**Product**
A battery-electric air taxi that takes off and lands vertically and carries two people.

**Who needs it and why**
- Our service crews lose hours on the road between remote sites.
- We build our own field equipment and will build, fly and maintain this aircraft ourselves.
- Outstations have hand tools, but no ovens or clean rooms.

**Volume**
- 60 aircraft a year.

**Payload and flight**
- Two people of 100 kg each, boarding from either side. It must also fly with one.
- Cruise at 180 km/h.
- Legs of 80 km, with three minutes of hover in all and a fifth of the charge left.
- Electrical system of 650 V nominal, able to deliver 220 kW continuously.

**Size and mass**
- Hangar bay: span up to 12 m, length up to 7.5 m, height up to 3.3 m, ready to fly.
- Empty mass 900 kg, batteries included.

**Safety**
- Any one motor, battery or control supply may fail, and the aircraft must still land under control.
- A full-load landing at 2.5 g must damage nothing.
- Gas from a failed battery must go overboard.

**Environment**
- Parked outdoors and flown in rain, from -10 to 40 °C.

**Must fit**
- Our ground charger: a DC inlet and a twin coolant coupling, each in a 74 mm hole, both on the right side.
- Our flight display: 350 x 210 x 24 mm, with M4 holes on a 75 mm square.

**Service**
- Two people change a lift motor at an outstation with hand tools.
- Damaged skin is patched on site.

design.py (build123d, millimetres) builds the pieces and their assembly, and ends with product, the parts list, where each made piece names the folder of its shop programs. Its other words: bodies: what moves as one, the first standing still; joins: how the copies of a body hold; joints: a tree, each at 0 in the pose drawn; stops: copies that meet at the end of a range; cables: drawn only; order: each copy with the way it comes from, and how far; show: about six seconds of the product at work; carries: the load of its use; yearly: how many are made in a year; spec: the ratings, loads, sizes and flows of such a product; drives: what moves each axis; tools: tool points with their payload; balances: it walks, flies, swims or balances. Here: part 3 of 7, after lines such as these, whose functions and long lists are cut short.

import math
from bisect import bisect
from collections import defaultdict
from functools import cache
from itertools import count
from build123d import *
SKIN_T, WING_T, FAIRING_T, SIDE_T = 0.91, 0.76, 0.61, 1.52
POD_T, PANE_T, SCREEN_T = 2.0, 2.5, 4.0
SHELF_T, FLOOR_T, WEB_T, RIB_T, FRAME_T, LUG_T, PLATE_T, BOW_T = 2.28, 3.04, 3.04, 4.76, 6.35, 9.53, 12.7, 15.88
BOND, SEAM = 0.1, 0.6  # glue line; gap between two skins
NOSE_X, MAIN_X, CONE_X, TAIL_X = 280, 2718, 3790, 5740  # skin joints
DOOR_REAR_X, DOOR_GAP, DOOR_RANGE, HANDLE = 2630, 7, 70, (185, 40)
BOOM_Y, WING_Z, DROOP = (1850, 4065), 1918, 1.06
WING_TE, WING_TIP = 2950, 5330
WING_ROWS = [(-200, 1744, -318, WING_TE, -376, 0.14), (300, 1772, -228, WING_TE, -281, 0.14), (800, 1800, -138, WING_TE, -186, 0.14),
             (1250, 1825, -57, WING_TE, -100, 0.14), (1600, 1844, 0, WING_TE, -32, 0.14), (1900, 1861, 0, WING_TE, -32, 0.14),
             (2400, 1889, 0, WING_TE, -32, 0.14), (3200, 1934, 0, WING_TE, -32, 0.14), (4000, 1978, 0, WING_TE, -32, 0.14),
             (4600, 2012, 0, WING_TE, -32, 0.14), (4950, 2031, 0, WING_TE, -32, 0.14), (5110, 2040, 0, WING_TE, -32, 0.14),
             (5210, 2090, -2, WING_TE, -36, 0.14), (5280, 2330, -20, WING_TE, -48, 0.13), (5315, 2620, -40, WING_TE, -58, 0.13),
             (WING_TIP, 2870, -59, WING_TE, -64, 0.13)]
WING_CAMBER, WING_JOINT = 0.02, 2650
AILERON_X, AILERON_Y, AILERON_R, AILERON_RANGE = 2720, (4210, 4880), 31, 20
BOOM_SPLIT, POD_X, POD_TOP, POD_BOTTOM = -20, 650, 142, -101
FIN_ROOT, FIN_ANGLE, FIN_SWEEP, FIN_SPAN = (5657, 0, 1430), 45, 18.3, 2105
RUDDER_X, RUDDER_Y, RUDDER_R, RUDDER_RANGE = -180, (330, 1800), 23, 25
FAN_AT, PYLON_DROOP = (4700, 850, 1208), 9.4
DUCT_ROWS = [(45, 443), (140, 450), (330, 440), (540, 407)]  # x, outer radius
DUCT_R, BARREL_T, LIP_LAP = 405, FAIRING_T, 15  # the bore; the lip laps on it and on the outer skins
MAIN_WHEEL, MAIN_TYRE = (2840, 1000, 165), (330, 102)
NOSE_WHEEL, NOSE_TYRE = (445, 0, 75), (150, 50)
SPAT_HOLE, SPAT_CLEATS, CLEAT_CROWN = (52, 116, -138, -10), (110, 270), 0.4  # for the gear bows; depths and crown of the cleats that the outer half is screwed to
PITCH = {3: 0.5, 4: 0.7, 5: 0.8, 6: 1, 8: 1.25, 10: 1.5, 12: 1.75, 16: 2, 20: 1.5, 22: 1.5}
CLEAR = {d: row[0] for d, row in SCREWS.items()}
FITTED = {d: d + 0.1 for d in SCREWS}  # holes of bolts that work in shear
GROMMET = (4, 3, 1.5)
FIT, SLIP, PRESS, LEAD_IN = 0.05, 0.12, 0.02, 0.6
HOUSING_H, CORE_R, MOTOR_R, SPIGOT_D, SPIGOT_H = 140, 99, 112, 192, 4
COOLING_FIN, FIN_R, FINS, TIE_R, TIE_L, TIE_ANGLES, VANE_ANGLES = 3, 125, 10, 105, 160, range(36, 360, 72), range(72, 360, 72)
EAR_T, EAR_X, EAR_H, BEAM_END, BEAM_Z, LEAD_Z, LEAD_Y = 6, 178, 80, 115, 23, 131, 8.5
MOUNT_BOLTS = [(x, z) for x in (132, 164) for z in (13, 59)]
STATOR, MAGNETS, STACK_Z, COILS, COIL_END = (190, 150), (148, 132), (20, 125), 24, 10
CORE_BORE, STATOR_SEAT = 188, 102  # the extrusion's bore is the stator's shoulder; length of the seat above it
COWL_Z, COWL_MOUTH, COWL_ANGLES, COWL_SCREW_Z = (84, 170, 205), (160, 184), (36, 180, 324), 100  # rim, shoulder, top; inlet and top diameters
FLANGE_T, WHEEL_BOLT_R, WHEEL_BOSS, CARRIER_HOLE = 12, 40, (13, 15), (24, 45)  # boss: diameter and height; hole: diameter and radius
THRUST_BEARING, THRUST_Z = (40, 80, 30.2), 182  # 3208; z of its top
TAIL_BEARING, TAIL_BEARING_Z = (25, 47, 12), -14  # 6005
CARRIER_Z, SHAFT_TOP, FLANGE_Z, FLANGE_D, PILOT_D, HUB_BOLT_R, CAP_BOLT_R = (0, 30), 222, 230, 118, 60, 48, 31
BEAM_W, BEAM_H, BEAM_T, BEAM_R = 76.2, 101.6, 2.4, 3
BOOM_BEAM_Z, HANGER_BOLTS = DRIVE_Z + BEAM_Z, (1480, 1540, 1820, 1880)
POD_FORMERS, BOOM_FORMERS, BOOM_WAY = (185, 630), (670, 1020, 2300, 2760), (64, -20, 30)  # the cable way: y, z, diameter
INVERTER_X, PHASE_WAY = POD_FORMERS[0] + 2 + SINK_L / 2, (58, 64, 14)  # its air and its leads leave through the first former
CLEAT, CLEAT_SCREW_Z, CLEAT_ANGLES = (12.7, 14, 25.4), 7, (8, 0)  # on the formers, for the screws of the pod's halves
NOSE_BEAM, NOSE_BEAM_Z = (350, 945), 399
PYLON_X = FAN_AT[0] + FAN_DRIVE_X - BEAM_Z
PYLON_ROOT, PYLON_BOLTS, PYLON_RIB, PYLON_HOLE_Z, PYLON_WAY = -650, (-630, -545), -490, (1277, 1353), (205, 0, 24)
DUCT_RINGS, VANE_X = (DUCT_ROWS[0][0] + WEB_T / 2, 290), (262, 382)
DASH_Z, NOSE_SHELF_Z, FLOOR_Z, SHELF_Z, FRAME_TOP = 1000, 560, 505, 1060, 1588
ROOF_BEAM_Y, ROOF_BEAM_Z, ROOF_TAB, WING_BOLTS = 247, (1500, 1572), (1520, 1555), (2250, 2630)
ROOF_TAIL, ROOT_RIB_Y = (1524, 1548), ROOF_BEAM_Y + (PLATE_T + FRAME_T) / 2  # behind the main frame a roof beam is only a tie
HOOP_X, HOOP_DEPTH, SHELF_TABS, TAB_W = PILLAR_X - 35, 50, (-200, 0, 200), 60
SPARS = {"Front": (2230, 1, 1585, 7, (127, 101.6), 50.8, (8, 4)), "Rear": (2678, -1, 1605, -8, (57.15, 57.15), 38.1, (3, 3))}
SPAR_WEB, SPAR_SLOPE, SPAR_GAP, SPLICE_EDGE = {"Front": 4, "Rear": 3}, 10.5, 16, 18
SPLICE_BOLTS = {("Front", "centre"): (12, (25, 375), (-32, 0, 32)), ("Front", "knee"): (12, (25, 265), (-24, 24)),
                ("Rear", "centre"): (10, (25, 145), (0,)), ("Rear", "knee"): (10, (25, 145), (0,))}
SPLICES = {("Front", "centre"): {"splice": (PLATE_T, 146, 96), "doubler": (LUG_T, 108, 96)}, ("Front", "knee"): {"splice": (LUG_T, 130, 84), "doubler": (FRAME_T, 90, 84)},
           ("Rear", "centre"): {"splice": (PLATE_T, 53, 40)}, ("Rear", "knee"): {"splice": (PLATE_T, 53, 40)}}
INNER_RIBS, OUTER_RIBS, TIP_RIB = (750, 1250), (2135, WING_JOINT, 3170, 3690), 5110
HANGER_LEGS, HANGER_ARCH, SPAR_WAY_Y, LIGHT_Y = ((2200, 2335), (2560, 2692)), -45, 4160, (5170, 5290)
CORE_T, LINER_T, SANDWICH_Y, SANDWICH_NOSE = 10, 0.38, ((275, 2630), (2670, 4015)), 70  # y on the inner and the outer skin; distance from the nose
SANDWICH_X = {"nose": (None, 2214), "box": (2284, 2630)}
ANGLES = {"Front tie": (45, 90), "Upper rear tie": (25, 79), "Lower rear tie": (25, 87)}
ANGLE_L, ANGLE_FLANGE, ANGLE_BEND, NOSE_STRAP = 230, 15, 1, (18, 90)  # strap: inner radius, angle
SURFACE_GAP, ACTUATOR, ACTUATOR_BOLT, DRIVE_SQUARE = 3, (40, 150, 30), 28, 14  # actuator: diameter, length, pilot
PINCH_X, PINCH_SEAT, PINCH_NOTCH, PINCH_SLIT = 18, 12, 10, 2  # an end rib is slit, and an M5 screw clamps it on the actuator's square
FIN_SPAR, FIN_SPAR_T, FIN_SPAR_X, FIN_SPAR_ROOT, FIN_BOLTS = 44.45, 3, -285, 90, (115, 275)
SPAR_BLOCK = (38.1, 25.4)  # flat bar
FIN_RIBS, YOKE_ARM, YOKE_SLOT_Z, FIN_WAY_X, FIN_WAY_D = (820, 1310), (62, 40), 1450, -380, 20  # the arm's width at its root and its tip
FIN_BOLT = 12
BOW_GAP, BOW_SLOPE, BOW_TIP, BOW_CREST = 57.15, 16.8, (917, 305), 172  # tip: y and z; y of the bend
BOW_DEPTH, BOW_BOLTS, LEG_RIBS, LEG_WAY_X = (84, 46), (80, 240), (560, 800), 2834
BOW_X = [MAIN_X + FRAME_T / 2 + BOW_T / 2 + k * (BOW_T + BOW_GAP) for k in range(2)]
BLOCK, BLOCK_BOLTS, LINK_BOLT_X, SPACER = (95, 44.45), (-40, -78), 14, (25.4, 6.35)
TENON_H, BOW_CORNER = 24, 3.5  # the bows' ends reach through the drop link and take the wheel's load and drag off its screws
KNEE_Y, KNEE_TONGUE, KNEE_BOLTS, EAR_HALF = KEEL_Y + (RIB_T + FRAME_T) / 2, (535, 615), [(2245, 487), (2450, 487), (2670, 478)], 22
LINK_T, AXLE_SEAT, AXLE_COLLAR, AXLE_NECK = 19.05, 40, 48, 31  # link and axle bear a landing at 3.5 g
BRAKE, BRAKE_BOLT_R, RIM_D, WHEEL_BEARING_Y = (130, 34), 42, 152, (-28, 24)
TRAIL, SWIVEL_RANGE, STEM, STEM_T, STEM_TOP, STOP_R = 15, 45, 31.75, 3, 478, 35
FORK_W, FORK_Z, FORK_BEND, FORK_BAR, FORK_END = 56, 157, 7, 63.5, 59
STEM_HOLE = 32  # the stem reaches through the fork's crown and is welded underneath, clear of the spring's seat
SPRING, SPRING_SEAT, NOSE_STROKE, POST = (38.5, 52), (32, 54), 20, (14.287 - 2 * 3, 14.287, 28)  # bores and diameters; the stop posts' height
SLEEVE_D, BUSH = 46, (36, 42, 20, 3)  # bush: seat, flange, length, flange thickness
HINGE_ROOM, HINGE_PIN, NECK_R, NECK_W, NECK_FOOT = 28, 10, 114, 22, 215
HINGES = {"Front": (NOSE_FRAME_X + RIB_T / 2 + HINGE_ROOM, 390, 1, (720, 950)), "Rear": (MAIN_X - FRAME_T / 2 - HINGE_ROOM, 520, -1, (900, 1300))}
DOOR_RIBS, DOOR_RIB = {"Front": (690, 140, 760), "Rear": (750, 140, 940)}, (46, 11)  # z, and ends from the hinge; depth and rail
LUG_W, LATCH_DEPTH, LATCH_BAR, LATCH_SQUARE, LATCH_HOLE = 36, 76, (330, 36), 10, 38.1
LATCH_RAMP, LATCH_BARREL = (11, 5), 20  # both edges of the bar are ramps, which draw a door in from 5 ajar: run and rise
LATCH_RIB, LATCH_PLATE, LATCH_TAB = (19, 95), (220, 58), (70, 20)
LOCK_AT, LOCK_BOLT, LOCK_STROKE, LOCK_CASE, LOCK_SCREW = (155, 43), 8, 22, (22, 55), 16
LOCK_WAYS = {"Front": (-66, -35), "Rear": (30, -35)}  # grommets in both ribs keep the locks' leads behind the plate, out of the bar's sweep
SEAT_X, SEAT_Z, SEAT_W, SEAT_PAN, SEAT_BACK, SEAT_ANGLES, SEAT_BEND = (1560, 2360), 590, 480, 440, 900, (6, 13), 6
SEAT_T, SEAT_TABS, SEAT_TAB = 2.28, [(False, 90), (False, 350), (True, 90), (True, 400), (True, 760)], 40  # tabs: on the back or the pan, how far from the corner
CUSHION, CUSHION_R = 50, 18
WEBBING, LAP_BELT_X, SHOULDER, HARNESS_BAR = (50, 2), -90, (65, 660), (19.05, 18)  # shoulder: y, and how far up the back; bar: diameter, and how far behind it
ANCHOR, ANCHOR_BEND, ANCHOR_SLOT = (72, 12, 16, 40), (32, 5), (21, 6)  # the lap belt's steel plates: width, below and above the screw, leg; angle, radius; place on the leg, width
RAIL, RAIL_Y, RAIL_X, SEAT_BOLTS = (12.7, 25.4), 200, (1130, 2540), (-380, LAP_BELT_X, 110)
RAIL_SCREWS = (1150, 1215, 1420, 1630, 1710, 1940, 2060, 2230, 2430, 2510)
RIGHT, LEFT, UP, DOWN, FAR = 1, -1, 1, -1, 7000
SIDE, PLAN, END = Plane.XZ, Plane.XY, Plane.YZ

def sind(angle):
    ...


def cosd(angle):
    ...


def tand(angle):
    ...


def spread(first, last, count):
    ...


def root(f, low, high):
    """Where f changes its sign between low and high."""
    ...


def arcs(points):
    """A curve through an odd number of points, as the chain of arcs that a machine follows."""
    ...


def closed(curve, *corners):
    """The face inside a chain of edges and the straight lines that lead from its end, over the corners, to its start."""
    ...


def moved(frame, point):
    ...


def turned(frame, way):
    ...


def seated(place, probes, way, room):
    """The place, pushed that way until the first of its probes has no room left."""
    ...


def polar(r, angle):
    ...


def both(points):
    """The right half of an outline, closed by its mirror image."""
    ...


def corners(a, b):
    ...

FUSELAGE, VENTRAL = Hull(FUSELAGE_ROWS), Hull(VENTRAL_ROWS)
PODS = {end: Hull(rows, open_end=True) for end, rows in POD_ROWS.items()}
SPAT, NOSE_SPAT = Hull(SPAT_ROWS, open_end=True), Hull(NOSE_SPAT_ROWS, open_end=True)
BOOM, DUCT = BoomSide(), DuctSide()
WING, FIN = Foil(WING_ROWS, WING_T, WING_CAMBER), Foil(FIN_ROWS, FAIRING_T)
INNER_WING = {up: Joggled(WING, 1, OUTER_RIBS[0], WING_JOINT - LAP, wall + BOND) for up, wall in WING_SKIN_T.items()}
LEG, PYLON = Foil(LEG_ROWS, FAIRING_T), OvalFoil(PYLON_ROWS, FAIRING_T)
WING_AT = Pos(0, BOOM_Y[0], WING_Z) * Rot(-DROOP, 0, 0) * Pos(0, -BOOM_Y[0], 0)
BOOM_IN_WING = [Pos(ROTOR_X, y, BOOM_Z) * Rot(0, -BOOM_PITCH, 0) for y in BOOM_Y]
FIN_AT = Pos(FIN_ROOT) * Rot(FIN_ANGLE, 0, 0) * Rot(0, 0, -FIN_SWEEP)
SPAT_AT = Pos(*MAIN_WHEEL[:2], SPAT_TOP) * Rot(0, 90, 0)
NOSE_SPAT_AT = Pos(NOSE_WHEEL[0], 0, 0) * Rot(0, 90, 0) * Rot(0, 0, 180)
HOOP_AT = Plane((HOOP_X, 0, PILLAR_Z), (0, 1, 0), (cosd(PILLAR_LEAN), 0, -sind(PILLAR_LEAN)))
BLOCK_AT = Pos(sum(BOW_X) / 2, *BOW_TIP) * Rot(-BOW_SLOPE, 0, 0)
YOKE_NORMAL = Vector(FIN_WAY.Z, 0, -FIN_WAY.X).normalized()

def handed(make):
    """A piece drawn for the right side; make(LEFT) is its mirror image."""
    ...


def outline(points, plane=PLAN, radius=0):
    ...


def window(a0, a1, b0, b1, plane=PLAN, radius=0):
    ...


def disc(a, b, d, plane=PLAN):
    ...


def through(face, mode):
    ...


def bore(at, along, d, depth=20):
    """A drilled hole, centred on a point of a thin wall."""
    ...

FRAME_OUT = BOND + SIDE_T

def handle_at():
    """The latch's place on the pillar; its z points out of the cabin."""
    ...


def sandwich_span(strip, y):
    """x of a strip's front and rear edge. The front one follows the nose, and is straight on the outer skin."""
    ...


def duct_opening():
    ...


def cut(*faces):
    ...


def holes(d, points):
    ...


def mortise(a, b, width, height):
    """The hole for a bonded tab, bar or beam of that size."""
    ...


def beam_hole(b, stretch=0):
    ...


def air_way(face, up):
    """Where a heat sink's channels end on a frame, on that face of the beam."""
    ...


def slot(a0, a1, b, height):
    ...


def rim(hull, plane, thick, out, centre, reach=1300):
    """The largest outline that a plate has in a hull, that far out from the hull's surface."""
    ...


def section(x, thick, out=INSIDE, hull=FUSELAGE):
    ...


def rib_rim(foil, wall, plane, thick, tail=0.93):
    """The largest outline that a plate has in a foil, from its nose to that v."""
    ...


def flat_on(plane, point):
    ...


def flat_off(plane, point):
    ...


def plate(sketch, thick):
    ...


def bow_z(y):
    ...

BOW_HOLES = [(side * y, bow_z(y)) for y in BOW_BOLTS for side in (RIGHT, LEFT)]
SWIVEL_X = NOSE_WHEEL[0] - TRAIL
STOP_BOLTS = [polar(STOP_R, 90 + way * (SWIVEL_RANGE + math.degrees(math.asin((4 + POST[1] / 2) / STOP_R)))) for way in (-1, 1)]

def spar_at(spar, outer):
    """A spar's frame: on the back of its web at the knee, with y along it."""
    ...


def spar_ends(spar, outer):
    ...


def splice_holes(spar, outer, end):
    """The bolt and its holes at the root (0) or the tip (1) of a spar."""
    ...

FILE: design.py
def spar_drillings(spar, outer):
    """Reamed bolt holes, and in the outer rear spar a way for the aileron's cable."""
    d, bolts = splice_holes(spar, outer, 0)
    more = splice_holes(spar, outer, 1)[1] if not outer else [(SPAR_WAY_Y - SPARS[spar][2], 0)] * (spar == "Rear")
    return FITTED[d], bolts + more


@cache
def make_spar(spar, outer):
    _, way, _, _, depths, flange, walls = SPARS[spar]
    half, wall, (y0, y1) = depths[outer] / 2, walls[outer], spar_ends(spar, outer)
    with BuildPart() as part:
        channel = window(*sorted((0, way * flange)), -half, half) - window(*sorted((way * SPAR_WEB[spar], way * FAR)), wall - half, half - wall)
        extrude(SIDE.offset(-y0) * channel, amount=y1 - y0, dir=(0, 1, 0))
        drilled(*spar_drillings(spar, outer), END)
    return part.part


def on_spar(frame, y, z):
    spot = moved(frame, (0, y, z))
    return spot.Y, spot.Z


@cache
def make_centre_splice(spar, kind="splice"):
    frame, (d, bolts), (thick, deep, end) = WING_AT * spar_at(spar, False), splice_holes(spar, False, 0), SPLICES[spar, "centre"][kind]
    y0, y1 = spar_ends(spar, False)[0], bolts[-1][0] + SPLICE_EDGE
    with BuildSketch() as sketch:
        add(outline(both([on_spar(frame, y, z / 2) for y, z in ((y0, -deep), (y1, -end), (y1, end), (y0, deep))]), radius=2))
        holes(FITTED[d], both([on_spar(frame, *bolt) for bolt in bolts]))
    return plate(sketch, thick)


@cache
def make_knee_splice(spar, kind="splice"):
    inner, outer, (d, distances, _), (thick, deep, end) = spar_at(spar, False), spar_at(spar, True), SPLICE_BOLTS[spar, "knee"], SPLICES[spar, "knee"][kind]
    reach = SPAR_GAP + distances[-1] + SPLICE_EDGE
    with BuildSketch() as sketch:
        add(outline([on_spar(frame, y, z / 2) for frame, y, z in ((inner, -reach, -end), (outer, 0, -deep), (outer, reach, -end),
                                                                  (outer, reach, end), (outer, 0, deep), (inner, -reach, end))], radius=8))
        holes(FITTED[d], [on_spar(inner, *bolt) for bolt in splice_holes(spar, False, 1)[1]] + [on_spar(outer, *bolt) for bolt in splice_holes(spar, True, 0)[1]])
    return plate(sketch, thick)


def angle_line(name, inset):
    """An angle's section that far inside its outside, with the heel at the origin, the leg down and the flange toward +x."""
    (leg, angle), r = ANGLES[name], ANGLE_BEND + FAIRING_T
    centre, flange = Vector(r, -r * tand(angle / 2)), Vector(polar(1, 90 - angle))
    a, crown, b = (centre + Vector(polar(r - inset, 180 - share * angle)) for share in (0, 0.5, 1))
    return [Edge.make_line((inset, -leg), a), Edge.make_three_point_arc(a, crown, b), Edge.make_line(b, b + flange * (ANGLE_FLANGE - r * tand(angle / 2)))]


def bent_strip(outer, inner, length):
    """The sheet between two side views."""
    with BuildPart() as part:
        ends = [Edge.make_line(outer[k] @ -k, inner[k] @ -k) for k in (0, -1)]
        extrude(SIDE * Face(Wire([*outer, *inner, *ends])), amount=length / 2, both=True)
    return part.part


@cache
def make_angle(name):
    return bent_strip(angle_line(name, 0), angle_line(name, FAIRING_T), ANGLE_L)


@cache
def make_nose_strap():
    r, angle = NOSE_STRAP
    return bent_strip(*(arcs([polar(r + out, 180 + k * angle / 2) for k in (-1, 0, 1)]) for out in (FAIRING_T, 0)), ANGLE_L)


def room_in_wing(point):
    """Straight pieces touch the curved skin at their nearest points, and the glue fills the rest."""
    up = UP if point.Z > WING.row(WING.u(point.Y))[2] else DOWN
    return -(INNER_WING[up] if point.Y < WING_JOINT else WING).outside(point) - WING_T


@cache
def angle_at(name, x, way, y, up):
    """An angle's place with its heel at x and its flange on the skin. Its leg stands upright, on a spar's web."""
    a, b = (Vector(WING.point(*WING.locate(x, y + k * ANGLE_L / 2, up))) for k in (-1, 1))
    a, b = (end + Vector(0, 0, up * (room_in_wing(end) + WING_T)) for end in (a, b))
    out = Vector(way, 0, 0).cross(b - a).normalized() * way * up
    place = Plane((a + b) / 2, (b - a).cross(out) * way * up, out).location
    flange = [polar(along, 90 - ANGLES[name][1]) for along in (2, ANGLE_FLANGE / 2, ANGLE_FLANGE)]
    return seated(place, [(px, k * ANGLE_L / 2, pz) for px, pz in flange for k in (-1, 0, 1)], out, room_in_wing)


@cache
def nose_strap_at(y):
    (r, angle), (a, b) = NOSE_STRAP, (Vector(WING.point(WING.u(y + k * ANGLE_L / 2), 0)) for k in (-1, 1))
    out = Vector(1, 0, 0).cross(b - a).normalized()
    back = (b - a).cross(out).normalized()
    ring_points = [polar(r + FAIRING_T, 180 + k * angle / 6) for k in range(-3, 4)]
    middle = (a + b) / 4 + Vector(WING.point(WING.u(y), 0)) / 2
    return seated(Plane(middle + back * (r + 2), back, out).location, [(px, k * ANGLE_L / 2, pz) for px, pz in ring_points for k in (-1, 0, 1)], -back, room_in_wing)


def rib_at(y):
    """A rib's plane in the wing: square to the spars, which it meets at y."""
    if y > SPARS["Front"][2]:
        return SIDE.offset(-y)
    spot = moved(spar_at("Front", False), (0, (y - SPARS["Front"][2]) / cosd(SPAR_SLOPE), 0))
    return Plane((0, spot.Y, spot.Z), (1, 0, 0), (0, -cosd(SPAR_SLOPE), -sind(SPAR_SLOPE)))


def spar_holes(plane, thick, outer, splice=0):
    """Where both spars pass through a plate, the front one with a splice plate of that thickness."""
    for spar, (x, way, _, _, depths, flange, _) in SPARS.items():
        frame = spar_at(spar, outer)
        along = turned(frame, (0, 1, 0))
        square = abs(along.dot(plane.z_dir))
        spot = frame.position + along * ((plane.origin - frame.position).dot(plane.z_dir) / along.dot(plane.z_dir))
        more = splice * (spar == "Front")
        yield mortise(x + way * (flange - more) / 2, flat_on(plane, spot)[1], flange + more, (depths[outer] + thick * math.sqrt(max(1 - square ** 2, 0))) / square)


def rib_windows(plane, y):
    height = lambda x: flat_on(plane, WING.middle(x, y))[1]
    nose = WING.row(WING.u(y))[1]
    return [slot(round(nose) + 50, 2195, round(height(2100)) - 3, 60), slot(2310, 2445, round(height(2380)) - 4, 80), slot(2465, 2615, round(height(2540)) - 4, 56)]


def sandwich_notches(plane, thick, y):
    """Where a plate stands back for the sandwich under the upper skin."""
    if not any(y0 < y < y1 for y0, y1 in SANDWICH_Y):
        return []
    inside, middle = rib_rim(WING, WING_T + CORE_T + LINER_T + BOND, plane, thick, 0.88), flat_on(plane, WING.middle(2450, y))[1]
    return [window(x0 - 2, x1 + 2, middle + 5, FAR) - inside for x0, x1 in (sandwich_span(strip, y) for strip in SANDWICH_X)]


@cache
def make_wing_rib(y):
    with BuildSketch() as sketch:
        add(rib_rim(WING, WING_T, rib_at(y), WEB_T))
        cut(*rib_windows(rib_at(y), y), *sandwich_notches(rib_at(y), WEB_T, y))
        if y < TIP_RIB:
            cut(*spar_holes(rib_at(y), WEB_T, y > SPARS["Front"][2]))
    return plate(sketch, WEB_T)


def surface_rib_y(span, end):
    return span[end] + (1 if end else -1) * (SURFACE_GAP + RIB_T / 2)


def actuator_seat(x, z):
    holes(ACTUATOR[2] + 2 * BOND, [(x, z)])
    holes(4, [(x + way * ACTUATOR_BOLT, z) for way in (-1, 1)])


AILERON_Z = round(WING.middle(AILERON_X, AILERON_Y[0]).Z, 1)


@cache
def make_aileron_rib(end):
    y = surface_rib_y(AILERON_Y, end)
    with BuildSketch() as sketch:
        add(rib_rim(WING, WING_T, rib_at(y), RIB_T))
        cut(*spar_holes(rib_at(y), RIB_T, True), *rib_windows(rib_at(y), y))
        actuator_seat(AILERON_X, AILERON_Z)
    return plate(sketch, RIB_T)


ROOT_RIB_AT = SIDE.offset(-ROOT_RIB_Y)


@cache
def make_root_rib():
    """The wing's first rib, with the two lugs that bolt it to a roof beam."""
    plane = Plane(WING_AT.inverse() * ROOT_RIB_AT.location)
    low, high = ROOF_BEAM_Z[0] + 6, flat_on(plane, WING.middle(2450, ROOF_BEAM_Y))[1]
    with BuildSketch() as sketch:
        add(rib_rim(WING, WING_T, plane, FRAME_T, 0.9))
        add([outline([(x - 32, low), (x + 32, low), (x + 46, low + 70), (x + 46, high), (x - 46, high), (x - 46, low + 70)], radius=6) for x in WING_BOLTS])
        cut(*spar_holes(plane, FRAME_T, False, PLATE_T), *rib_windows(plane, ROOF_BEAM_Y))
        holes(FITTED[16], [(x, sum(ROOF_BEAM_Z) / 2) for x in WING_BOLTS])
    return plate(sketch, FRAME_T)


def on_boom(x, z=BOOM_BEAM_Z):
    spot = moved(BOOM_IN_WING[0], (x, 0, z))
    return spot.X, spot.Z


@cache
def make_hanger():
    """Two of these are threaded on the spars for each boom."""
    (x0, x1), (x2, x3) = HANGER_LEGS
    feet = [on_boom(x + way * 22, BOOM_BEAM_Z - 20) for x, way in zip(HANGER_BOLTS, (-1, 1, -1, 1))]
    with BuildSketch() as sketch:
        add(outline([(x0, 69), (x1, 69), (x3, 28.5), (x3, -60), feet[3], feet[2], (x2, HANGER_ARCH), (x1, HANGER_ARCH), feet[1], feet[0], (x0, -80)], radius=4))
        cut(*spar_holes(rib_at(BOOM_Y[0]), RIB_T, True, LUG_T), slot(2320, 2600, -2, 40), *sandwich_notches(rib_at(BOOM_Y[0]), BEAM_W + 2 * RIB_T, BOOM_Y[0]))
        holes(CLEAR[10], [on_boom(x) for x in HANGER_BOLTS])
    return plate(sketch, RIB_T)


@handed
def make_tip_light():
    with BuildPart() as part:
        add(WING.sheet([[(u, v) for v in spread(0.14, 0.27, 4)] for u in spread(*map(WING.u, LIGHT_Y), 14)], BOND + 3, BOND))
    return part.part


# ---- Control surfaces: y along the hinge, x toward the trailing edge

SURFACES = {"Aileron": (AILERON_R, round(math.hypot(WING_TE - AILERON_X, WING_ROWS[5][4] - AILERON_Z)), AILERON_Y), "Ruddervator": (RUDDER_R, -RUDDER_X, RUDDER_Y)}


def flank_angle(name):
    r, chord, _ = SURFACES[name]
    return math.degrees(math.asin((r - FAIRING_T - BOND) / chord))


def teardrop(name, inset, short=0):
    """The section of a control surface that far inside its skin, open at the trailing edge."""
    r, chord, _ = SURFACES[name]
    angle = flank_angle(name)
    x, z = polar(r - inset, 90 - angle)
    run = chord * cosd(angle) - short
    tail = (x + run * cosd(angle), z - run * sind(angle))
    return Wire([Edge.make_line(tail, (x, z)), Edge.make_three_point_arc((x, z), (inset - r, 0), (x, -z)), Edge.make_line((x, -z), (tail[0], -tail[1]))])


@cache
def make_surface_skin(name):
    outer, inner = teardrop(name, 0), teardrop(name, FAIRING_T)
    y0, y1 = SURFACES[name][2]
    with BuildPart() as part:
        profile = Face(Wire([*outer.edges(), *inner.edges(), *(Edge.make_line(outer @ k, inner @ k) for k in (0, 1))]))
        extrude(SIDE * profile, amount=(y1 - y0) / 2, both=True)
        for y in ((y0 - y1) / 2, (y1 - y0) / 2):  # notches for the clamp screws
            extrude(window(PINCH_X - PINCH_NOTCH / 2, PINCH_X + PINCH_NOTCH / 2, y - PINCH_NOTCH, y + PINCH_NOTCH), amount=FAR, mode=Mode.SUBTRACT)
    return part.part


def surface_rib_outline(name, square):
    edge = teardrop(name, FAIRING_T + BOND, 30)
    with BuildSketch() as sketch:
        add(Face(Wire([*edge.edges(), Edge.make_line(edge @ 1, edge @ 0)])))
        Rectangle(square, square, mode=Mode.SUBTRACT)
        cut(window(0, FAR, -PINCH_SLIT / 2, PINCH_SLIT / 2), slot(40, 100, 0, 14), window(PINCH_X - PINCH_NOTCH / 2, PINCH_X + PINCH_NOTCH / 2, PINCH_SEAT, FAR))
    return sketch.sketch


@cache
def make_surface_rib(name):
    """A pair of tongs, which its screw draws shut on the actuator's square, so that the surface has no play."""
    with BuildPart() as part:
        extrude(surface_rib_outline(name, DRIVE_SQUARE), amount=LUG_T / 2, both=True)
        bore((PINCH_X, PINCH_SEAT / 2, 0), (0, 1, 0), CLEAR[5], PINCH_SEAT)
        tapped((PINCH_X, -PINCH_SLIT / 2, 0), (0, -1, 0), 5, 14)
    return part.part


# ---- Fins

FIN_SPAR_END = surface_rib_y(RUDDER_Y, 1) + 8
FIN_TIP_AT = Plane(Vector(-sind(FIN_SWEEP), cosd(FIN_SWEEP), 0) * (FIN_SPAN - WEB_T / 2), (cosd(FIN_SWEEP), sind(FIN_SWEEP), 0), (sind(FIN_SWEEP), -cosd(FIN_SWEEP), 0))


@cache
def make_fin_spar():
    with BuildPart() as part:
        with BuildSketch(SIDE.offset(-FIN_SPAR_ROOT)):
            RectangleRounded(FIN_SPAR, FIN_SPAR, FIN_SPAR_T + 1)
            RectangleRounded(FIN_SPAR - 2 * FIN_SPAR_T, FIN_SPAR - 2 * FIN_SPAR_T, 1, mode=Mode.SUBTRACT)
        extrude(amount=FIN_SPAR_ROOT - FIN_SPAR_END)
        for y in FIN_BOLTS:
            through(disc(y, 0, FITTED[FIN_BOLT], END), Mode.SUBTRACT)
    return part.part


SPAR_BLOCK_X = (FIN_SPAR_ROOT, sum(FIN_BOLTS) - FIN_SPAR_ROOT)


@cache
def make_spar_block():
    """It fills the fin spar's root, so that the bolts don't crush it."""
    with BuildPart() as part:
        extrude(window(*SPAR_BLOCK_X, -SPAR_BLOCK[1] / 2, SPAR_BLOCK[1] / 2, SIDE), amount=SPAR_BLOCK[0] / 2, both=True)
        for x in FIN_BOLTS:
            through(disc(x, 0, FITTED[FIN_BOLT], SIDE), Mode.SUBTRACT)
    return part.part


@cache
def make_fin_rib(y):
    """At the ruddervator's ends a whole rib with an actuator's seat, between them a nose rib."""
    whole = y not in FIN_RIBS
    thick, across = RIB_T if whole else WEB_T, turned(FIN_AT.inverse(), YOKE_NORMAL)
    with BuildSketch() as sketch:
        add(rib_rim(FIN, FAIRING_T, SIDE.offset(-y), thick, 0.92 if whole else FIN.locate(RUDDER_X - RUDDER_R - 10, y, UP)[1]))
        with Locations((FIN_SPAR_X, 0)):
            RectangleRounded(FIN_SPAR + 2 * BOND, FIN_SPAR + 2 * BOND, FIN_SPAR_T + 1, rotation=math.degrees(math.atan2(across.Z, across.X)), mode=Mode.SUBTRACT)
        cut(slot(round(FIN.row(FIN.u(y))[1]) + 50, FIN_SPAR_X - 50, 0, 36))
        if whole:
            actuator_seat(RUDDER_X, 0)
    return plate(sketch, thick)


@cache
def make_fin_tip():
    with BuildSketch() as sketch:
        add(rib_rim(FIN, FAIRING_T, FIN_TIP_AT, WEB_T, 0.97))
    return plate(sketch, WEB_T)

# ---- Booms and ducts

@cache
def make_former(end, x, wall):
    hull, beam_top = PODS[end], BOOM_BEAM_Z + BEAM_H / 2
    with BuildSketch() as sketch:
        add(section(x, WEB_T if wall == POD_T else 0, -wall - BOND, hull))
        cut(beam_hole(BOOM_BEAM_Z))
        holes(BOOM_WAY[2], [(side * BOOM_WAY[0], BOOM_WAY[1]) for side in (RIGHT, LEFT)])
        if x == POD_FORMERS[0]:
            cut(air_way(beam_top, UP))
            holes(PHASE_WAY[2], [(side * PHASE_WAY[0], PHASE_WAY[1]) for side in (RIGHT, LEFT)])
        else:
            cut(slot(-40, 40, 55, 46))
    return plate(sketch, WEB_T)


@cache
def make_cleat(angle):
    """Its side is bonded on a former; its face at y = 0 follows the skin."""
    (wide, deep, high), lean = CLEAT, CLEAT[0] / 2 * tand(angle)
    with BuildPart() as part:
        extrude(outline([(-wide / 2, -deep), (wide / 2, -deep), (wide / 2, -lean), (-wide / 2, lean)]), amount=high / 2, both=True)
        for up in (UP, DOWN):
            tapped((0, 0, up * CLEAT_SCREW_Z), (-sind(angle), -cosd(angle), 0), 4, 9)
    return part.part


def fairing_cleat_outline():
    _, deep, high = CLEAT
    return closed(arcs([(high / 2, -CLEAT_CROWN), (0, 0), (-high / 2, -CLEAT_CROWN)]), (-high / 2, -deep), (high / 2, -deep))


@cache
def make_fairing_cleat():
    """Its face is crowned to the inside of the wheel fairing."""
    with BuildPart() as part:
        extrude(fairing_cleat_outline(), amount=CLEAT[0] / 2, both=True)
        for way in (-1, 1):
            tapped((way * CLEAT_SCREW_Z, 0, 0), INWARD, 4, 9)
    return part.part


def make_boom_former():
    return make_former("Front", POD_X, FAIRING_T)


@cache
def make_pylon_rib():
    with BuildSketch() as sketch:
        add(rib_rim(PYLON, FAIRING_T, SIDE.offset(-PYLON_RIB), WEB_T, 0.9))
        cut(window(*(PYLON_X - FAN_AT[0] + way * (BEAM_H / 2 + BOND) for way in (-1, 1)), -BEAM_W / 2 - BOND, BEAM_W / 2 + BOND, radius=BEAM_R), slot(140, 280, 0, 50))
    return plate(sketch, WEB_T)


@cache
def make_duct_ring(x):
    with BuildSketch() as sketch:
        Circle(round(min(DUCT.radius(x + way * WEB_T / 2) for way in (-1, 1)) - FAIRING_T - BOND + 0.02, 2))
        Circle(DUCT_R + BARREL_T + BOND, mode=Mode.SUBTRACT)
    return plate(sketch, WEB_T)


@cache
def make_duct_barrel():
    with BuildPart() as part:
        revolve(window(DUCT_ROWS[0][0], DUCT_ROWS[-1][0], DUCT_R, DUCT_R + BARREL_T), Axis.X)
        extrude(duct_opening(), amount=FAR, dir=(0, -1, 0), mode=Mode.SUBTRACT)
    return part.part


@cache
def make_vane():
    (x0, x1), tip = VANE_X, DUCT_R - BOND
    with BuildSketch() as sketch:
        add(outline([(x0, CORE_R + BOND), (x1, CORE_R + BOND), (x1, MOTOR_R + 10), (x1 + 30, tip), (x0 + 50, tip), (x0, MOTOR_R + 10)]))
    return plate(sketch, RIB_T)


# ================================================================ Landing gear

def bow_depth(y):
    return BOW_DEPTH[0] + (BOW_DEPTH[1] - BOW_DEPTH[0]) * max(y - BOW_BOLTS[1], 0) / (BOW_TIP[0] - BOW_BOLTS[1])


def cut_routed_mortise(a, b, width, height):
    """Its ends are relieved for the cutter."""
    cut(mortise(a, b, width, height))
    with Locations((a, b)), GridLocations(0, height + 2 * (BOND - BOW_CORNER), 1, 2):
        SlotCenterToCenter(width + 2 * BOND, 2 * BOW_CORNER, mode=Mode.SUBTRACT)


@cache
def make_bow():
    """One of the two spring bows that carry both main wheels."""
    edge = lambda up, *ys: [(y, bow_z(y) + up * bow_depth(y) / 2) for y in ys]
    (low, high), (tip, z), half, r = KNEE_TONGUE, BOW_TIP, EAR_HALF, BOW_CORNER
    shoulder, end = tip - r - BOND, tip + LINK_T - 0.5
    tenon = [(shoulder, z - TENON_H / 2), (end, z - TENON_H / 2), (end, z + TENON_H / 2), (shoulder, z + TENON_H / 2)]
    ear = [*edge(UP, KNEE_Y + 2 * half), (KNEE_Y + half, low + 15), (KNEE_Y + half, high + 20), (KNEE_Y - half, high + 20), (KNEE_Y - half, low + 40), *edge(UP, BOW_BOLTS[1])]
    with BuildSketch() as sketch:
        add(outline(both(edge(DOWN, BOW_CREST, BOW_BOLTS[1], shoulder) + tenon + edge(UP, shoulder) + ear + edge(UP, BOW_CREST))))
        fillet(sketch.vertices().filter_by(lambda corner: abs(corner.X) < BOW_TIP[0] - 10), 2 * r)
        fillet(sketch.vertices().filter_by(lambda corner: abs(abs(corner.X) - shoulder) < BOND), r)
        for side in (RIGHT, LEFT):
            cut_routed_mortise(side * KNEE_Y, (low + high) / 2, FRAME_T, high - low)
        holes(CLEAR[12], BOW_HOLES)
        holes(CLEAR[10], both([on_spar(BLOCK_AT, y, 0) for y in BLOCK_BOLTS]))
    return plate(sketch, BOW_T)


@cache
def make_gear_knee():
    (low, high), (x0, z0), (x1, z1), end = KNEE_TONGUE, KNEE_BOLTS[0], KNEE_BOLTS[-1], BOW_X[1] + BOW_T / 2 + 4
    heel = MAIN_X - FRAME_T / 2 - 3
    with BuildSketch() as sketch:
        add(outline([(x0 - 18, z0 - 18), (heel, z1 - 18), (heel, low), (end, low), (end, high), (x1 + 20, high), (x0 - 18, z0 + 18)], radius=3))
        holes(FITTED[8], KNEE_BOLTS)
        holes(50, [(2545, 522), (2615, 532)])
        holes(16, [(SEAT_X[1] + SEAT_BOLTS[-1], RAIL_Z)])  # for the driver of the seat's last screw
    return plate(sketch, FRAME_T)


@cache
def make_bow_spacer():
    with BuildPart() as part:
        Cylinder(SPACER[0] / 2, BOW_GAP)
        Cylinder(SPACER[0] / 2 - SPACER[1], BOW_GAP, mode=Mode.SUBTRACT)
    return part.part


@cache
def make_leg_rib(y):
    with BuildSketch() as sketch:
        add(rib_rim(LEG, FAIRING_T, SIDE.offset(-y), WEB_T, 0.92))
        cut(*(mortise(x, bow_z(y), BOW_T, bow_depth(y) + 2) for x in BOW_X))
        holes(24, [(x, round(LEG.middle(x, y).Z)) for x in (2660, sum(BOW_X) / 2, LEG_WAY_X)])
    return plate(sketch, WEB_T)


def tapped(at, along, d, depth):
    """A blind thread, drilled three pitches deeper."""
    for size, deep in ((d, depth), (round(d - PITCH[d] + 0.001, 1), depth + 3 * PITCH[d])):
        add(Solid.make_cylinder(size / 2, deep, Plane(at, z_dir=along)), mode=Mode.SUBTRACT)


@cache
def make_leg_block():
    """Joins the bows' ends; its mitred face stands upright."""
    length, half = BLOCK[0], BLOCK[1] / 2
    with BuildPart() as part:
        extrude(outline([(-length, -half), (half * tand(BOW_SLOPE), -half), (-half * tand(BOW_SLOPE), half), (-length, half)]), amount=BOW_GAP / 2, both=True)
        for x in BLOCK_BOLTS:
            through(disc(x, 0, CLEAR[10]), Mode.SUBTRACT)
        for way in (-1, 1):
            tapped((0, 0, way * LINK_BOLT_X), (-cosd(BOW_SLOPE), -sind(BOW_SLOPE), 0), 12, 24)
    return part.part


# The drop link, its fairing plate and the wheel have their origin on the axle
LINK_BOLTS = [(sum(BOW_X) / 2 - MAIN_WHEEL[0] + way * LINK_BOLT_X, BOW_TIP[1] - MAIN_WHEEL[2]) for way in (-1, 1)]
BRAKE_BOLTS = [polar(BRAKE_BOLT_R, angle) for angle in (0, 120, 240)]
LINK_Y = BOW_TIP[0] - MAIN_WHEEL[1]
BRAKE_Y = LINK_Y + LINK_T + WEB_T


@cache
def make_drop_link():
    (x0, x1), z = (x - MAIN_WHEEL[0] for x in BOW_X), LINK_BOLTS[0][1]
    with BuildSketch() as sketch:
        add(outline([(x0 - 21, z - 24), (-52, -28), (-22, -56), (30, -50), (56, -10), (50, 35), (x1 + 22, z + 25), (x0 - 21, z + 25)], radius=12))
        for x in (x0, x1):
            cut_routed_mortise(x, z, BOW_T, TENON_H)
        holes(AXLE_SEAT, [(0, 0)])
        holes(CLEAR[12], LINK_BOLTS)
        holes(CLEAR[6], BRAKE_BOLTS)
    return plate(sketch, LINK_T)


@cache
def make_fairing_plate():
    plane = Plane(SPAT_AT.inverse() * Pos(MAIN_WHEEL) * SIDE.offset(WEB_T / 2 - BRAKE_Y).location)
    with BuildSketch() as sketch:
        add(rim(SPAT, plane, WEB_T, -POD_T - BOND, (0, 40), 260) & window(-FAR, FAR, -66, LINK_BOLTS[0][1] - 28))
        holes(AXLE_COLLAR + 1, [(0, 0)])
        holes(CLEAR[6], BRAKE_BOLTS)
        holes(76, [(-125, 35), (125, 35)])
    return plate(sketch, WEB_T)


def lathe_part(profile, broken=()):
    """Revolves (r, z) corners about z; those listed by their index get a lead-in chamfer."""
    points = []
    for k, corner in enumerate(profile):
        here = Vector(corner)
        ways = [(Vector(profile[(k + step) % len(profile)]) - here).normalized() for step in (-1, 1)]
        points += [tuple(here + way * LEAD_IN)[:2] for way in ways] if k in broken else [corner]
    revolve(outline(points, SIDE), Axis.Z)


AXLE_END = WHEEL_BEARING_Y[1] + TAIL_BEARING[2]
WHEEL_SPACER = (TAIL_BEARING[0] + 0.1, 31, WHEEL_BEARING_Y[1] - WHEEL_BEARING_Y[0] - TAIL_BEARING[2])  # the axle's screw clamps both inner rings through it


# The ground seats in the link and in the wheel's bearings: diameter, from, to
AXLE_SEATS = [(AXLE_SEAT + 2 * PRESS, LINK_Y + 0.5, LINK_Y + LINK_T), (TAIL_BEARING[0], WHEEL_BEARING_Y[0], AXLE_END - 0.5)]


@cache
def make_axle():
    """Its thick end is pressed into the link and drawn against its collar."""
    root_seat, wheel_seat = ([(d / 2, z0), (d / 2, z1)] for d, z0, z1 in AXLE_SEATS)
    collar = BRAKE_Y - 0.3
    with BuildPart() as part:
        lathe_part([(0, root_seat[0][1]), *root_seat, (AXLE_COLLAR / 2, root_seat[1][1]), (AXLE_COLLAR / 2, collar), (AXLE_NECK / 2, collar), (AXLE_NECK / 2, wheel_seat[0][1]),
                    *wheel_seat, (0, wheel_seat[1][1])], (1, 8))
        tapped((0, 0, LINK_Y + 0.5), (0, 0, 1), 12, 20)
        tapped((0, 0, AXLE_END - 0.5), (0, 0, -1), 12, 20)
    return part.part


@cache
def make_washer(d):
    with BuildSketch() as sketch:
        Circle(d / 2)
        holes(CLEAR[12], [(0, 0)])
    return plate(sketch, RIB_T)


@cache
def make_nose_fork():
    """In the swivel's frame; the axle trails behind the stem."""
    half, top = FORK_W / 2, FORK_Z + RIB_T
    with BuildPart() as part:
        extrude(window(-half - RIB_T, half + RIB_T, 0, top, END, FORK_BEND + RIB_T) - window(-half, half, -20, FORK_Z, END, FORK_BEND), amount=FORK_BAR / 2, both=True)
        through(window(-FAR, FAR, FORK_END, FAR, SIDE), Mode.INTERSECT)
        through(disc(TRAIL, NOSE_WHEEL[2], CLEAR[12], SIDE), Mode.SUBTRACT)
        through(disc(0, 0, STEM_HOLE), Mode.SUBTRACT)
    return part.part


SLEEVE_Z = (NOSE_BEAM_Z - BEAM_H / 2 - WEB_T, NOSE_BEAM_Z + BEAM_H / 2 + 6)
STOP_PIN_Z = SLEEVE_Z[1] + BUSH[3] + 4.05
RUBBER_Z = (FORK_Z + RIB_T + WEB_T, SLEEVE_Z[0] - BUSH[3] - WEB_T)
BUMP_TUBE = (38.1 - 2 * 3, 38.1, round(RUBBER_Z[1] - RUBBER_Z[0] - NOSE_STROKE))  # it guides the spring and ends its stroke


@cache
def make_spring_seat():
    with BuildSketch() as sketch:
        Circle(SPRING_SEAT[1] / 2)
        holes(SPRING_SEAT[0], [(0, 0)])
    return plate(sketch, WEB_T)


@cache
def make_nose_stem():
    with BuildPart() as part:
        lathe_part([(STEM / 2 - STEM_T, FORK_Z), (STEM / 2, FORK_Z), (STEM / 2, STEM_TOP), (STEM / 2 - STEM_T, STEM_TOP)])
        through(disc(0, STOP_PIN_Z, 8, SIDE), Mode.SUBTRACT)
    return part.part


@cache
def make_swivel_sleeve():
    (z0, z1), r = SLEEVE_Z, BUSH[0] / 2
    with BuildPart() as part:
        lathe_part([(r, z0), (SLEEVE_D / 2, z0), (SLEEVE_D / 2, z1 - 6), (44, z1 - 6), (44, z1), (r, z1)], (0, 1, 5))
        for x, y in STOP_BOLTS:
            through(disc(x, y, CLEAR[8]), Mode.SUBTRACT)
    return part.part


@cache
def make_nose_former():
    plane = Plane(NOSE_SPAT_AT.inverse() * Pos(SWIVEL_X, 0, SLEEVE_Z[0] + WEB_T / 2))
    with BuildSketch() as sketch:
        add(rim(NOSE_SPAT, plane, WEB_T, -POD_T - BOND, (40, 0), 400))
        holes(SLEEVE_D + 2 * BOND, [(0, 0)])
        holes(CLEAR[8], STOP_BOLTS)
        cut(slot(80, 250, 0, 56))
    return plate(sketch, WEB_T)


# ================================================================ Doors and seats

def hinge_at(door, z):
    """A hinge's frame: x along the door, y out of the cabin."""
    x, y, way, _ = HINGES[door]
    return Plane((x, y, z), (way, 0, 0), (0, 0, way))


def door_inside(plane, a0, a1, thick=LUG_T, depth=0):
    """What lies that far inside the door's frame, on a plate whose x runs along the door and whose y points out."""
    reach = lambda a: min(root(lambda b: FUSELAGE.outside(plane.from_local_coords((a, b, z))), -100, 300) for z in (-thick / 2, thick / 2))
    return closed(arcs([(a, reach(a) - depth) for a in spread(a0, a1, 16)]), (a1, -300), (a0, -300))


@cache
def make_swan_neck(door, z):
    """Its tail meets the frame when the door stands open."""
    arm, tail = -32, math.degrees(math.acos((8 - HINGE_ROOM) / 32)) - DOOR_RANGE
    inside = door_inside(hinge_at(door, z), 30, NECK_FOOT)
    top = round(inside.bounding_box().max.Y)
    with BuildSketch() as sketch:
        add(disc(0, 0, 2 * (NECK_R + NECK_W)) & outline([(0, 0), polar(300, arm), (300, 300), (0, 300)]))
        add(outline([(NECK_R, top - 85), (NECK_FOOT, top - 28), (NECK_FOOT, 300), (0, 300), (0, top - 85)]))
        cut(disc(0, 0, 2 * NECK_R))
        add(inside, mode=Mode.INTERSECT)
        for length, angle, width in ((NECK_R + NECK_W / 2, arm, NECK_W), (32, tail, 16)):
            with Locations(polar(length / 2, angle)):
                SlotCenterToCenter(length, width, rotation=angle)
        Circle(15)
        holes(HINGE_PIN + 0.1, [(0, 0)])
    return plate(sketch, LUG_T)


@cache
def make_door_rib(door):
    """It stiffens the door below its window; its slots are the pull that shuts it from inside."""
    (z, a0, a1), (depth, rail) = DOOR_RIBS[door], DOOR_RIB
    inside = lambda deep: door_inside(hinge_at(door, z), a0, a1, RIB_T, deep)
    posts = spread(a0 + rail, a1 - rail, 4)
    with BuildSketch() as sketch:
        add(inside(0))
        cut(inside(depth), *((inside(rail) - inside(depth - rail)) & window(a + rail, b - rail, -FAR, FAR) for a, b in zip(posts, posts[1:])))
    return plate(sketch, RIB_T)


@cache
def make_hinge_lug(thick):
    """It is pushed through a frame of that thickness, and its head bears on the far side."""
    back = -HINGE_ROOM - thick
    with BuildSketch() as sketch:
        Circle(LUG_W / 2)
        add([window(back, 0, -LUG_W / 2, LUG_W / 2), window(back - 10, back, -LUG_W / 2 - 6, LUG_W / 2 + 6)])
        holes(HINGE_PIN, [(0, 0)])
    return plate(sketch, RIB_T)


def keeper_at(door):
    handle, way = handle_at(), -HINGES[door][2]
    return Plane(handle.origin, handle.x_dir * way, (handle.x_dir * way).cross(handle.z_dir))


@cache
def make_keeper(door):
    """The hook on a door that reaches behind the latch bar. The flight lock's bolt stands in its hole."""
    end, toe, cheek = LATCH_BAR[0] / 2 + 4, -LATCH_DEPTH - LUG_T - 0.2, -LOCK_AT[1] - 15
    with BuildSketch() as sketch:
        add(outline([(end - 28, 40), (end - 28, cheek), (end, cheek), (end, toe), (end - 30, toe), (end - 30, toe - 12), (end + 18, toe - 12), (end + 18, -45), (end + 70, -25), (end + 70, 40)]))
        add(door_inside(keeper_at(door), end - 40, end + 80), mode=Mode.INTERSECT)
        holes(LOCK_BOLT + 1, [(LOCK_AT[0], -LOCK_AT[1])])
    return plate(sketch, LUG_T)


def latch_bar_section():
    (run, rise), half = LATCH_RAMP, LATCH_BAR[1] / 2
    return both([(half, 0), (half, rise - LUG_T), (half - run, -LUG_T)])


@cache
def make_latch_bar():
    with BuildPart() as part:
        extrude(outline(latch_bar_section(), END), amount=LATCH_BAR[0] / 2, both=True)
        through(mortise(0, 0, LATCH_SQUARE - BOND, LATCH_SQUARE - BOND), Mode.SUBTRACT)
    return part.part


LATCH_BACK = LATCH_DEPTH - 0.2 - RIB_T  # depth of the ribs' inner edges
LOCKS = {door: (-way * LOCK_AT[0], -LOCK_AT[1]) for door, (_, _, way, _) in HINGES.items()}
LOCK_SCREWS = [(x + way * LOCK_SCREW, y) for x, y in LOCKS.values() for way in (-1, 1)]


def latch_rib_at(up):
    return keeper_at("Rear").offset(up * LATCH_RIB[0])


@cache
def make_latch_rib(up):
    """The lower one carries both flight locks."""
    plane, half, (tab, wide), reach = latch_rib_at(up), LATCH_RIB[1], LATCH_TAB, LOCK_AT[0] + LOCK_SCREW + 9
    on_hoop = lambda b, way: (way * max(way * root(lambda a: flat_off(HOOP_AT, plane.from_local_coords((a, b, z))) - way * (FRAME_T / 2 + BOND), -half, half)
                                        for z in (-RIB_T / 2, RIB_T / 2)), b)
    with BuildSketch() as sketch:
        add(door_inside(plane, -half, half, RIB_T) & window(-FAR, FAR, -LATCH_BACK, FAR))
        add([window(x - wide / 2, x + wide / 2, -LATCH_BACK - RIB_T + 0.5, -LATCH_BACK) for x in (-tab, tab)])
        if up == DOWN:
            add(window(-reach, reach, -LATCH_BACK, 17 - LOCK_AT[1], radius=6))
            holes(LOCK_BOLT + 0.2, LOCKS.values())
            holes(4, LOCK_SCREWS)
        holes(4 + GROMMET[0], LOCK_WAYS.values())
        cut(outline([on_hoop(20, -1), on_hoop(20, 1), on_hoop(-HOOP_DEPTH - FRAME_OUT - 1, 1), on_hoop(-HOOP_DEPTH - FRAME_OUT - 1, -1)]))
    return plate(sketch, RIB_T)


@cache
def make_latch_plate():
    with BuildSketch() as sketch:
        RectangleRounded(*LATCH_PLATE, 8)
        cut(*(mortise(x, y, LATCH_TAB[1], RIB_T) for x, y in corners(LATCH_TAB[0], LATCH_RIB[0])))
        holes(LATCH_BARREL + 2 * BOND, [(0, 0)])
    return plate(sketch, RIB_T)


# A seat's origin is the corner between the undersides of its pan and its back
PAN_ANGLE, BACK_ANGLE = 180 - SEAT_ANGLES[0], 90 - SEAT_ANGLES[1]
RAIL_Z, SEAT_SIDE_Y, SEAT_FOOT = FLOOR_Z + FLOOR_T + RAIL[1] / 2, RAIL_Y + (RAIL[0] + WEB_T) / 2, FLOOR_Z + FLOOR_T + 1 - SEAT_Z


def on_seat(back, along, above=0):
    """A point of the side view: that far from the corner on the back or the pan, and that far toward the passenger."""
    angle, turn = (BACK_ANGLE, 90) if back else (PAN_ANGLE, -90)
    return tuple(a + b for a, b in zip(polar(along, angle), polar(above, angle + turn)))


def seat_patch(back, along, length, low, high, plane=PLAN):
    return outline([on_seat(back, along + k * length / 2, n) for k, n in ((-1, low), (1, low), (1, high), (-1, high))], plane)


BAR_AT = on_seat(True, SHOULDER[1] - (HARNESS_BAR[0] + WEBBING[1]) / 2 - BOND, -HARNESS_BAR[1])
# Holes in the shell: on the back or the pan, how far from the corner, length, y, width
SEAT_SLOTS = [(back, along, SEAT_TAB + 6, side * SEAT_SIDE_Y, WEB_T + 2 * BOND) for back, along in SEAT_TABS for side in (RIGHT, LEFT)]
SEAT_SLOTS += [(True, SHOULDER[1], 8, side * SHOULDER[0], WEBBING[0] + 2) for side in (RIGHT, LEFT)]


def seat_line(inset, radius):
    """The seat's side view, that far inside its underside."""
    half = (PAN_ANGLE - BACK_ANGLE) / 2
    corner = Vector(polar(inset / sind(half), BACK_ANGLE + half))
    ends = [on_seat(False, SEAT_PAN, inset), on_seat(True, SEAT_BACK, inset)]
    a, b = (corner + Vector(polar(radius / tand(half), angle)) for angle in (PAN_ANGLE, BACK_ANGLE))
    crown = corner + Vector(polar(radius / sind(half) - radius, BACK_ANGLE + half))
    return [Edge.make_line(ends[0], a), Edge.make_three_point_arc(a, crown, b), Edge.make_line(b, ends[1])]


@cache
def make_seat_shell():
    with BuildPart() as part:
        add(bent_strip(seat_line(0, SEAT_BEND + SEAT_T), seat_line(SEAT_T, SEAT_BEND), SEAT_W))
        for back, along, length, y, width in SEAT_SLOTS:
            extrude(seat_patch(back, along, length, -1, SEAT_T + 1, SIDE.offset(-y)), amount=width / 2, both=True, mode=Mode.SUBTRACT)
    return part.part


@cache
def make_seat_side():
    edge = [on_seat(False, SEAT_PAN - 20), (SEAT_BOLTS[0] - 25, SEAT_FOOT), (SEAT_BOLTS[-1] + 40, SEAT_FOOT), on_seat(True, SHOULDER[1], -46),
            on_seat(True, SEAT_BACK - 40, -15), on_seat(True, SEAT_BACK - 40), (0, 0)]
    with BuildSketch() as sketch:
        add([outline(edge), *(seat_patch(back, along, SEAT_TAB, -5, SEAT_T) for back, along in SEAT_TABS)])
        cut(slot(-355, -135, -25, 56))
        for along, d in ((30, 90), (150, 76), (260, 62), (355, 48), (440, 36)):
            holes(d, [on_seat(True, along, -d / 2 - 22)])
        holes(CLEAR[8], [(x, RAIL_Z - SEAT_Z) for x in SEAT_BOLTS])
        holes(HARNESS_BAR[0] + 0.15, [BAR_AT])
    return plate(sketch, WEB_T)


HARNESS_BAR_L = 2 * SEAT_SIDE_Y + WEB_T + 6


@cache
def make_harness_bar():
    with BuildPart() as part:
        Cylinder(HARNESS_BAR[0] / 2, HARNESS_BAR_L)
    return part.part


def on_anchor(along, out):
    """A point of an anchor plate's section: that far along its bent leg, and that far out from its inner face. The screw's hole is at the origin."""
    angle, radius = ANCHOR_BEND
    return tuple(Vector(WEB_T + radius, ANCHOR[2]) + Vector(polar(WEB_T + radius - out, 180 - angle)) + Vector(polar(along, 90 - angle)))[:2]


def anchor_line(out):
    (_, below, above, leg), (angle, radius) = ANCHOR, ANCHOR_BEND
    crown = Vector(WEB_T + radius, above) + Vector(polar(WEB_T + radius - out, 180 - angle / 2))
    return [Edge.make_line((out, -below), (out, above)), Edge.make_three_point_arc((out, above), crown, on_anchor(0, out)), Edge.make_line(on_anchor(0, out), on_anchor(leg, out))]


@cache
def make_belt_anchor():
    along, wide = ANCHOR_SLOT
    with BuildPart() as part:
        add(bent_strip(anchor_line(0), anchor_line(WEB_T), ANCHOR[0]))
        x, z = on_anchor(along, 0)
        face = Plane((x, 0, z), (0, 1, 0), (cosd(ANCHOR_BEND[0]), 0, -sind(ANCHOR_BEND[0])))
        extrude(face * slot(-WEBBING[0] / 2 - 2, WEBBING[0] / 2 + 2, 0, wide), amount=WEB_T + 1, both=True, mode=Mode.SUBTRACT)
        bore((0, 0, 0), (1, 0, 0), CLEAR[8])
    return part.part


ANCHOR_AT = (LAP_BELT_X, SEAT_SIDE_Y + WEB_T / 2, RAIL_Z - SEAT_Z)


@cache
def make_harness():
    (width, thick), top = WEBBING, round(on_seat(False, WEBBING[0] / 2 - LAP_BELT_X, SEAT_T + CUSHION)[1]) + 3
    on_plate = lambda along, out: tuple(a + b for a, b in zip(on_anchor(along, out), ANCHOR_AT[1:]))
    arch = lambda out, along: outline(both([on_plate(along, out + 0.5), (SEAT_W / 2 + 1 + out, -out / 3), (SEAT_W / 2 + 1 + out, top + out)]), END.offset(LAP_BELT_X))
    low, high = ANCHOR_SLOT[0] + ANCHOR_SLOT[1] / 2, ANCHOR[3]
    loop = lambda side, grow: outline([(side * y, z) for y, z in (on_plate(low - grow, -grow), on_plate(high + grow, -grow), on_plate(high + grow, WEB_T + grow),
                                                                  on_plate(low - grow, WEB_T + grow))], END.offset(LAP_BELT_X))
    run = [(LAP_BELT_X, top + thick + 2), on_seat(True, SHOULDER[1] - 14, SEAT_T + CUSHION + 4), on_seat(True, SHOULDER[1], CUSHION - 6), on_seat(True, SHOULDER[1], -HARNESS_BAR[1])]
    strap = Face(Wire.make_polygon(run, close=False).offset_2d(thick / 2))
    with BuildPart() as part:
        extrude(arch(thick, high + 1.5) - arch(0, high), amount=width / 2, both=True)
        for side in (RIGHT, LEFT):
            extrude(loop(side, thick) - loop(side, FIT), amount=width / 2, both=True)
        extrude(window(LAP_BELT_X - 22, LAP_BELT_X + 22, -SHOULDER[0] - 30, SHOULDER[0] + 30, PLAN.offset(top + 1), 15), amount=8)
        extrude(disc(LAP_BELT_X, 0, 70, PLAN.offset(top + 1)), amount=18)
        for side in (RIGHT, LEFT):
            plane = SIDE.offset(side * SHOULDER[0])
            extrude(plane * strap, amount=width / 2, both=True)
            extrude(disc(*BAR_AT, HARNESS_BAR[0] + 3 * thick, plane), amount=width / 2, both=True)
        drilled(HARNESS_BAR[0] + 2 * BOND, [BAR_AT], SIDE)
    return part.part


CUSHIONS = {"Seat cushion": (15, SEAT_PAN), "Back cushion": (CUSHION + 15, SHOULDER[1] - 10), "Head cushion": (SHOULDER[1] + 15, SEAT_BACK)}


@cache
def make_cushion(name):
    x0, x1 = CUSHIONS[name]
    with BuildPart() as part:
        extrude(window(x0, x1, 0, CUSHION, SIDE, CUSHION_R), amount=SEAT_W / 2 - 5, both=True)
    return part.part


@cache
def make_seat_rail():
    with BuildPart() as part:
        extrude(window(*RAIL_X, -RAIL[1] / 2, RAIL[1] / 2, SIDE), amount=RAIL[0] / 2, both=True)
        for x in SEAT_X:
            for dx in SEAT_BOLTS:
                through(disc(x + dx, 0, 8, SIDE), Mode.SUBTRACT)
        for x in RAIL_SCREWS:
            tapped((x, 0, -RAIL[1] / 2), (0, 0, 1), 6, 15)
    return part.part


# ================================================================ Drive

def drilled(d, points, plane=PLAN):
    through(Sketch([disc(a, b, d, plane) for a, b in points]), Mode.SUBTRACT)


def circle_of(r, angles):
    return [polar(r, angle) for angle in angles]


TIE_BOLTS, HUB_BOLTS, CAP_BOLTS = circle_of(TIE_R, TIE_ANGLES), circle_of(HUB_BOLT_R, range(30, 360, 60)), circle_of(CAP_BOLT_R, (60, 180, 300))
WHEEL_BOLTS, CARRIER_HOLES = circle_of(WHEEL_BOLT_R, range(0, 360, 120)), circle_of(CARRIER_HOLE[1], range(0, 360, 60))
LEAD_HOLE, LEAD_ANGLES = 8 + GROMMET[0], [side * math.degrees(math.asin(LEAD_Y / CORE_R)) for side in (RIGHT, LEFT)]
THRUST_LOW, CLIP_T, CLIP_GROOVE, CLIP_D = THRUST_Z - THRUST_BEARING[2], 2.5, 2.65, 83.5  # DIN 472
SPINNER_SCREWS = range(0, 360, 120)
STATOR_BORES = [(STATOR[0] + 2 * FIT, STACK_Z[0]), (STATOR[0] + 1, STACK_Z[0] + STATOR_SEAT)]  # seat and lead-in: diameter, and z of the floor
COWL_HOLES = [(angle, LEAD_Z, LEAD_HOLE + 2) for angle in LEAD_ANGLES] + [(angle, COWL_SCREW_Z, CLEAR[4]) for angle in COWL_ANGLES]


@cache
def housing_section():
    pitch = COOLING_FIN + RIB_T + 2 * BOND  # a fan's vane fits between two fins
    with BuildSketch() as sketch:
        for angle in VANE_ANGLES:
            with Locations(Rot(0, 0, angle)), Locations((CORE_R, 0)), GridLocations(0, pitch, 1, FINS):
                Rectangle(60, COOLING_FIN)
        for angle in COWL_ANGLES:
            with Locations(Rot(0, 0, angle)), Locations((FIN_R, 0)):
                Rectangle(2 * (FIN_R - TIE_R), 8)
        Circle(FIN_R, mode=Mode.INTERSECT)
        Circle(CORE_R)
        with Locations(TIE_BOLTS):
            Circle(MOTOR_R - TIE_R)
        add([window(80, EAR_X, *sorted(side * (BEAM_W / 2 + BOND + y) for y in (0, EAR_T))) for side in (RIGHT, LEFT)])
        Circle(CORE_BORE / 2, mode=Mode.SUBTRACT)
        holes(CLEAR[6], TIE_BOLTS)
    return sketch.sketch


@cache
def make_housing():
    with BuildPart() as part:
        extrude(housing_section(), amount=HOUSING_H)
        with Locations((0, 0, 0), (0, 0, HOUSING_H)):
            Cylinder(SPIGOT_D / 2, 2 * (SPIGOT_H + 1), mode=Mode.SUBTRACT)
        for d, z in STATOR_BORES:
            extrude(disc(0, 0, d, PLAN.offset(z)), amount=HOUSING_H, mode=Mode.SUBTRACT)
        through(window(MOTOR_R, FAR, EAR_H, FAR, SIDE), Mode.SUBTRACT)
        drilled(CLEAR[8], MOUNT_BOLTS, SIDE)
        for angle in LEAD_ANGLES:
            bore((*polar(CORE_R, angle), LEAD_Z), (*polar(1, angle), 0), LEAD_HOLE)
        for angle in COWL_ANGLES:
            tapped((*polar(FIN_R, angle), COWL_SCREW_Z), (*polar(-1, angle), 0), 4, 10)
    return part.part


def cowl_line(out=0):
    """The cowl from its inlet to its rim, that far outside the mandrel: (r, z)."""
    (low, shoulder, top), (mouth, crown), r = COWL_Z, COWL_MOUTH, FIN_R + BOND
    slope = math.degrees(math.atan2(top - shoulder, r - crown / 2))
    return [(mouth / 2, top + out), (crown / 2 + out * tand(slope / 2), top + out), (r + out, shoulder + out * tand(45 - slope / 2)), (r + out, low)]


@cache
def make_motor_cowl():
    """It turns the cooling wheel's air down between the fins."""
    with BuildPart() as part:
        lathe_part(cowl_line() + cowl_line(FAIRING_T)[::-1])
        for angle, z, d in COWL_HOLES:
            bore((*polar(FIN_R, angle), z), (*polar(1, angle), 0), d)
    return part.part
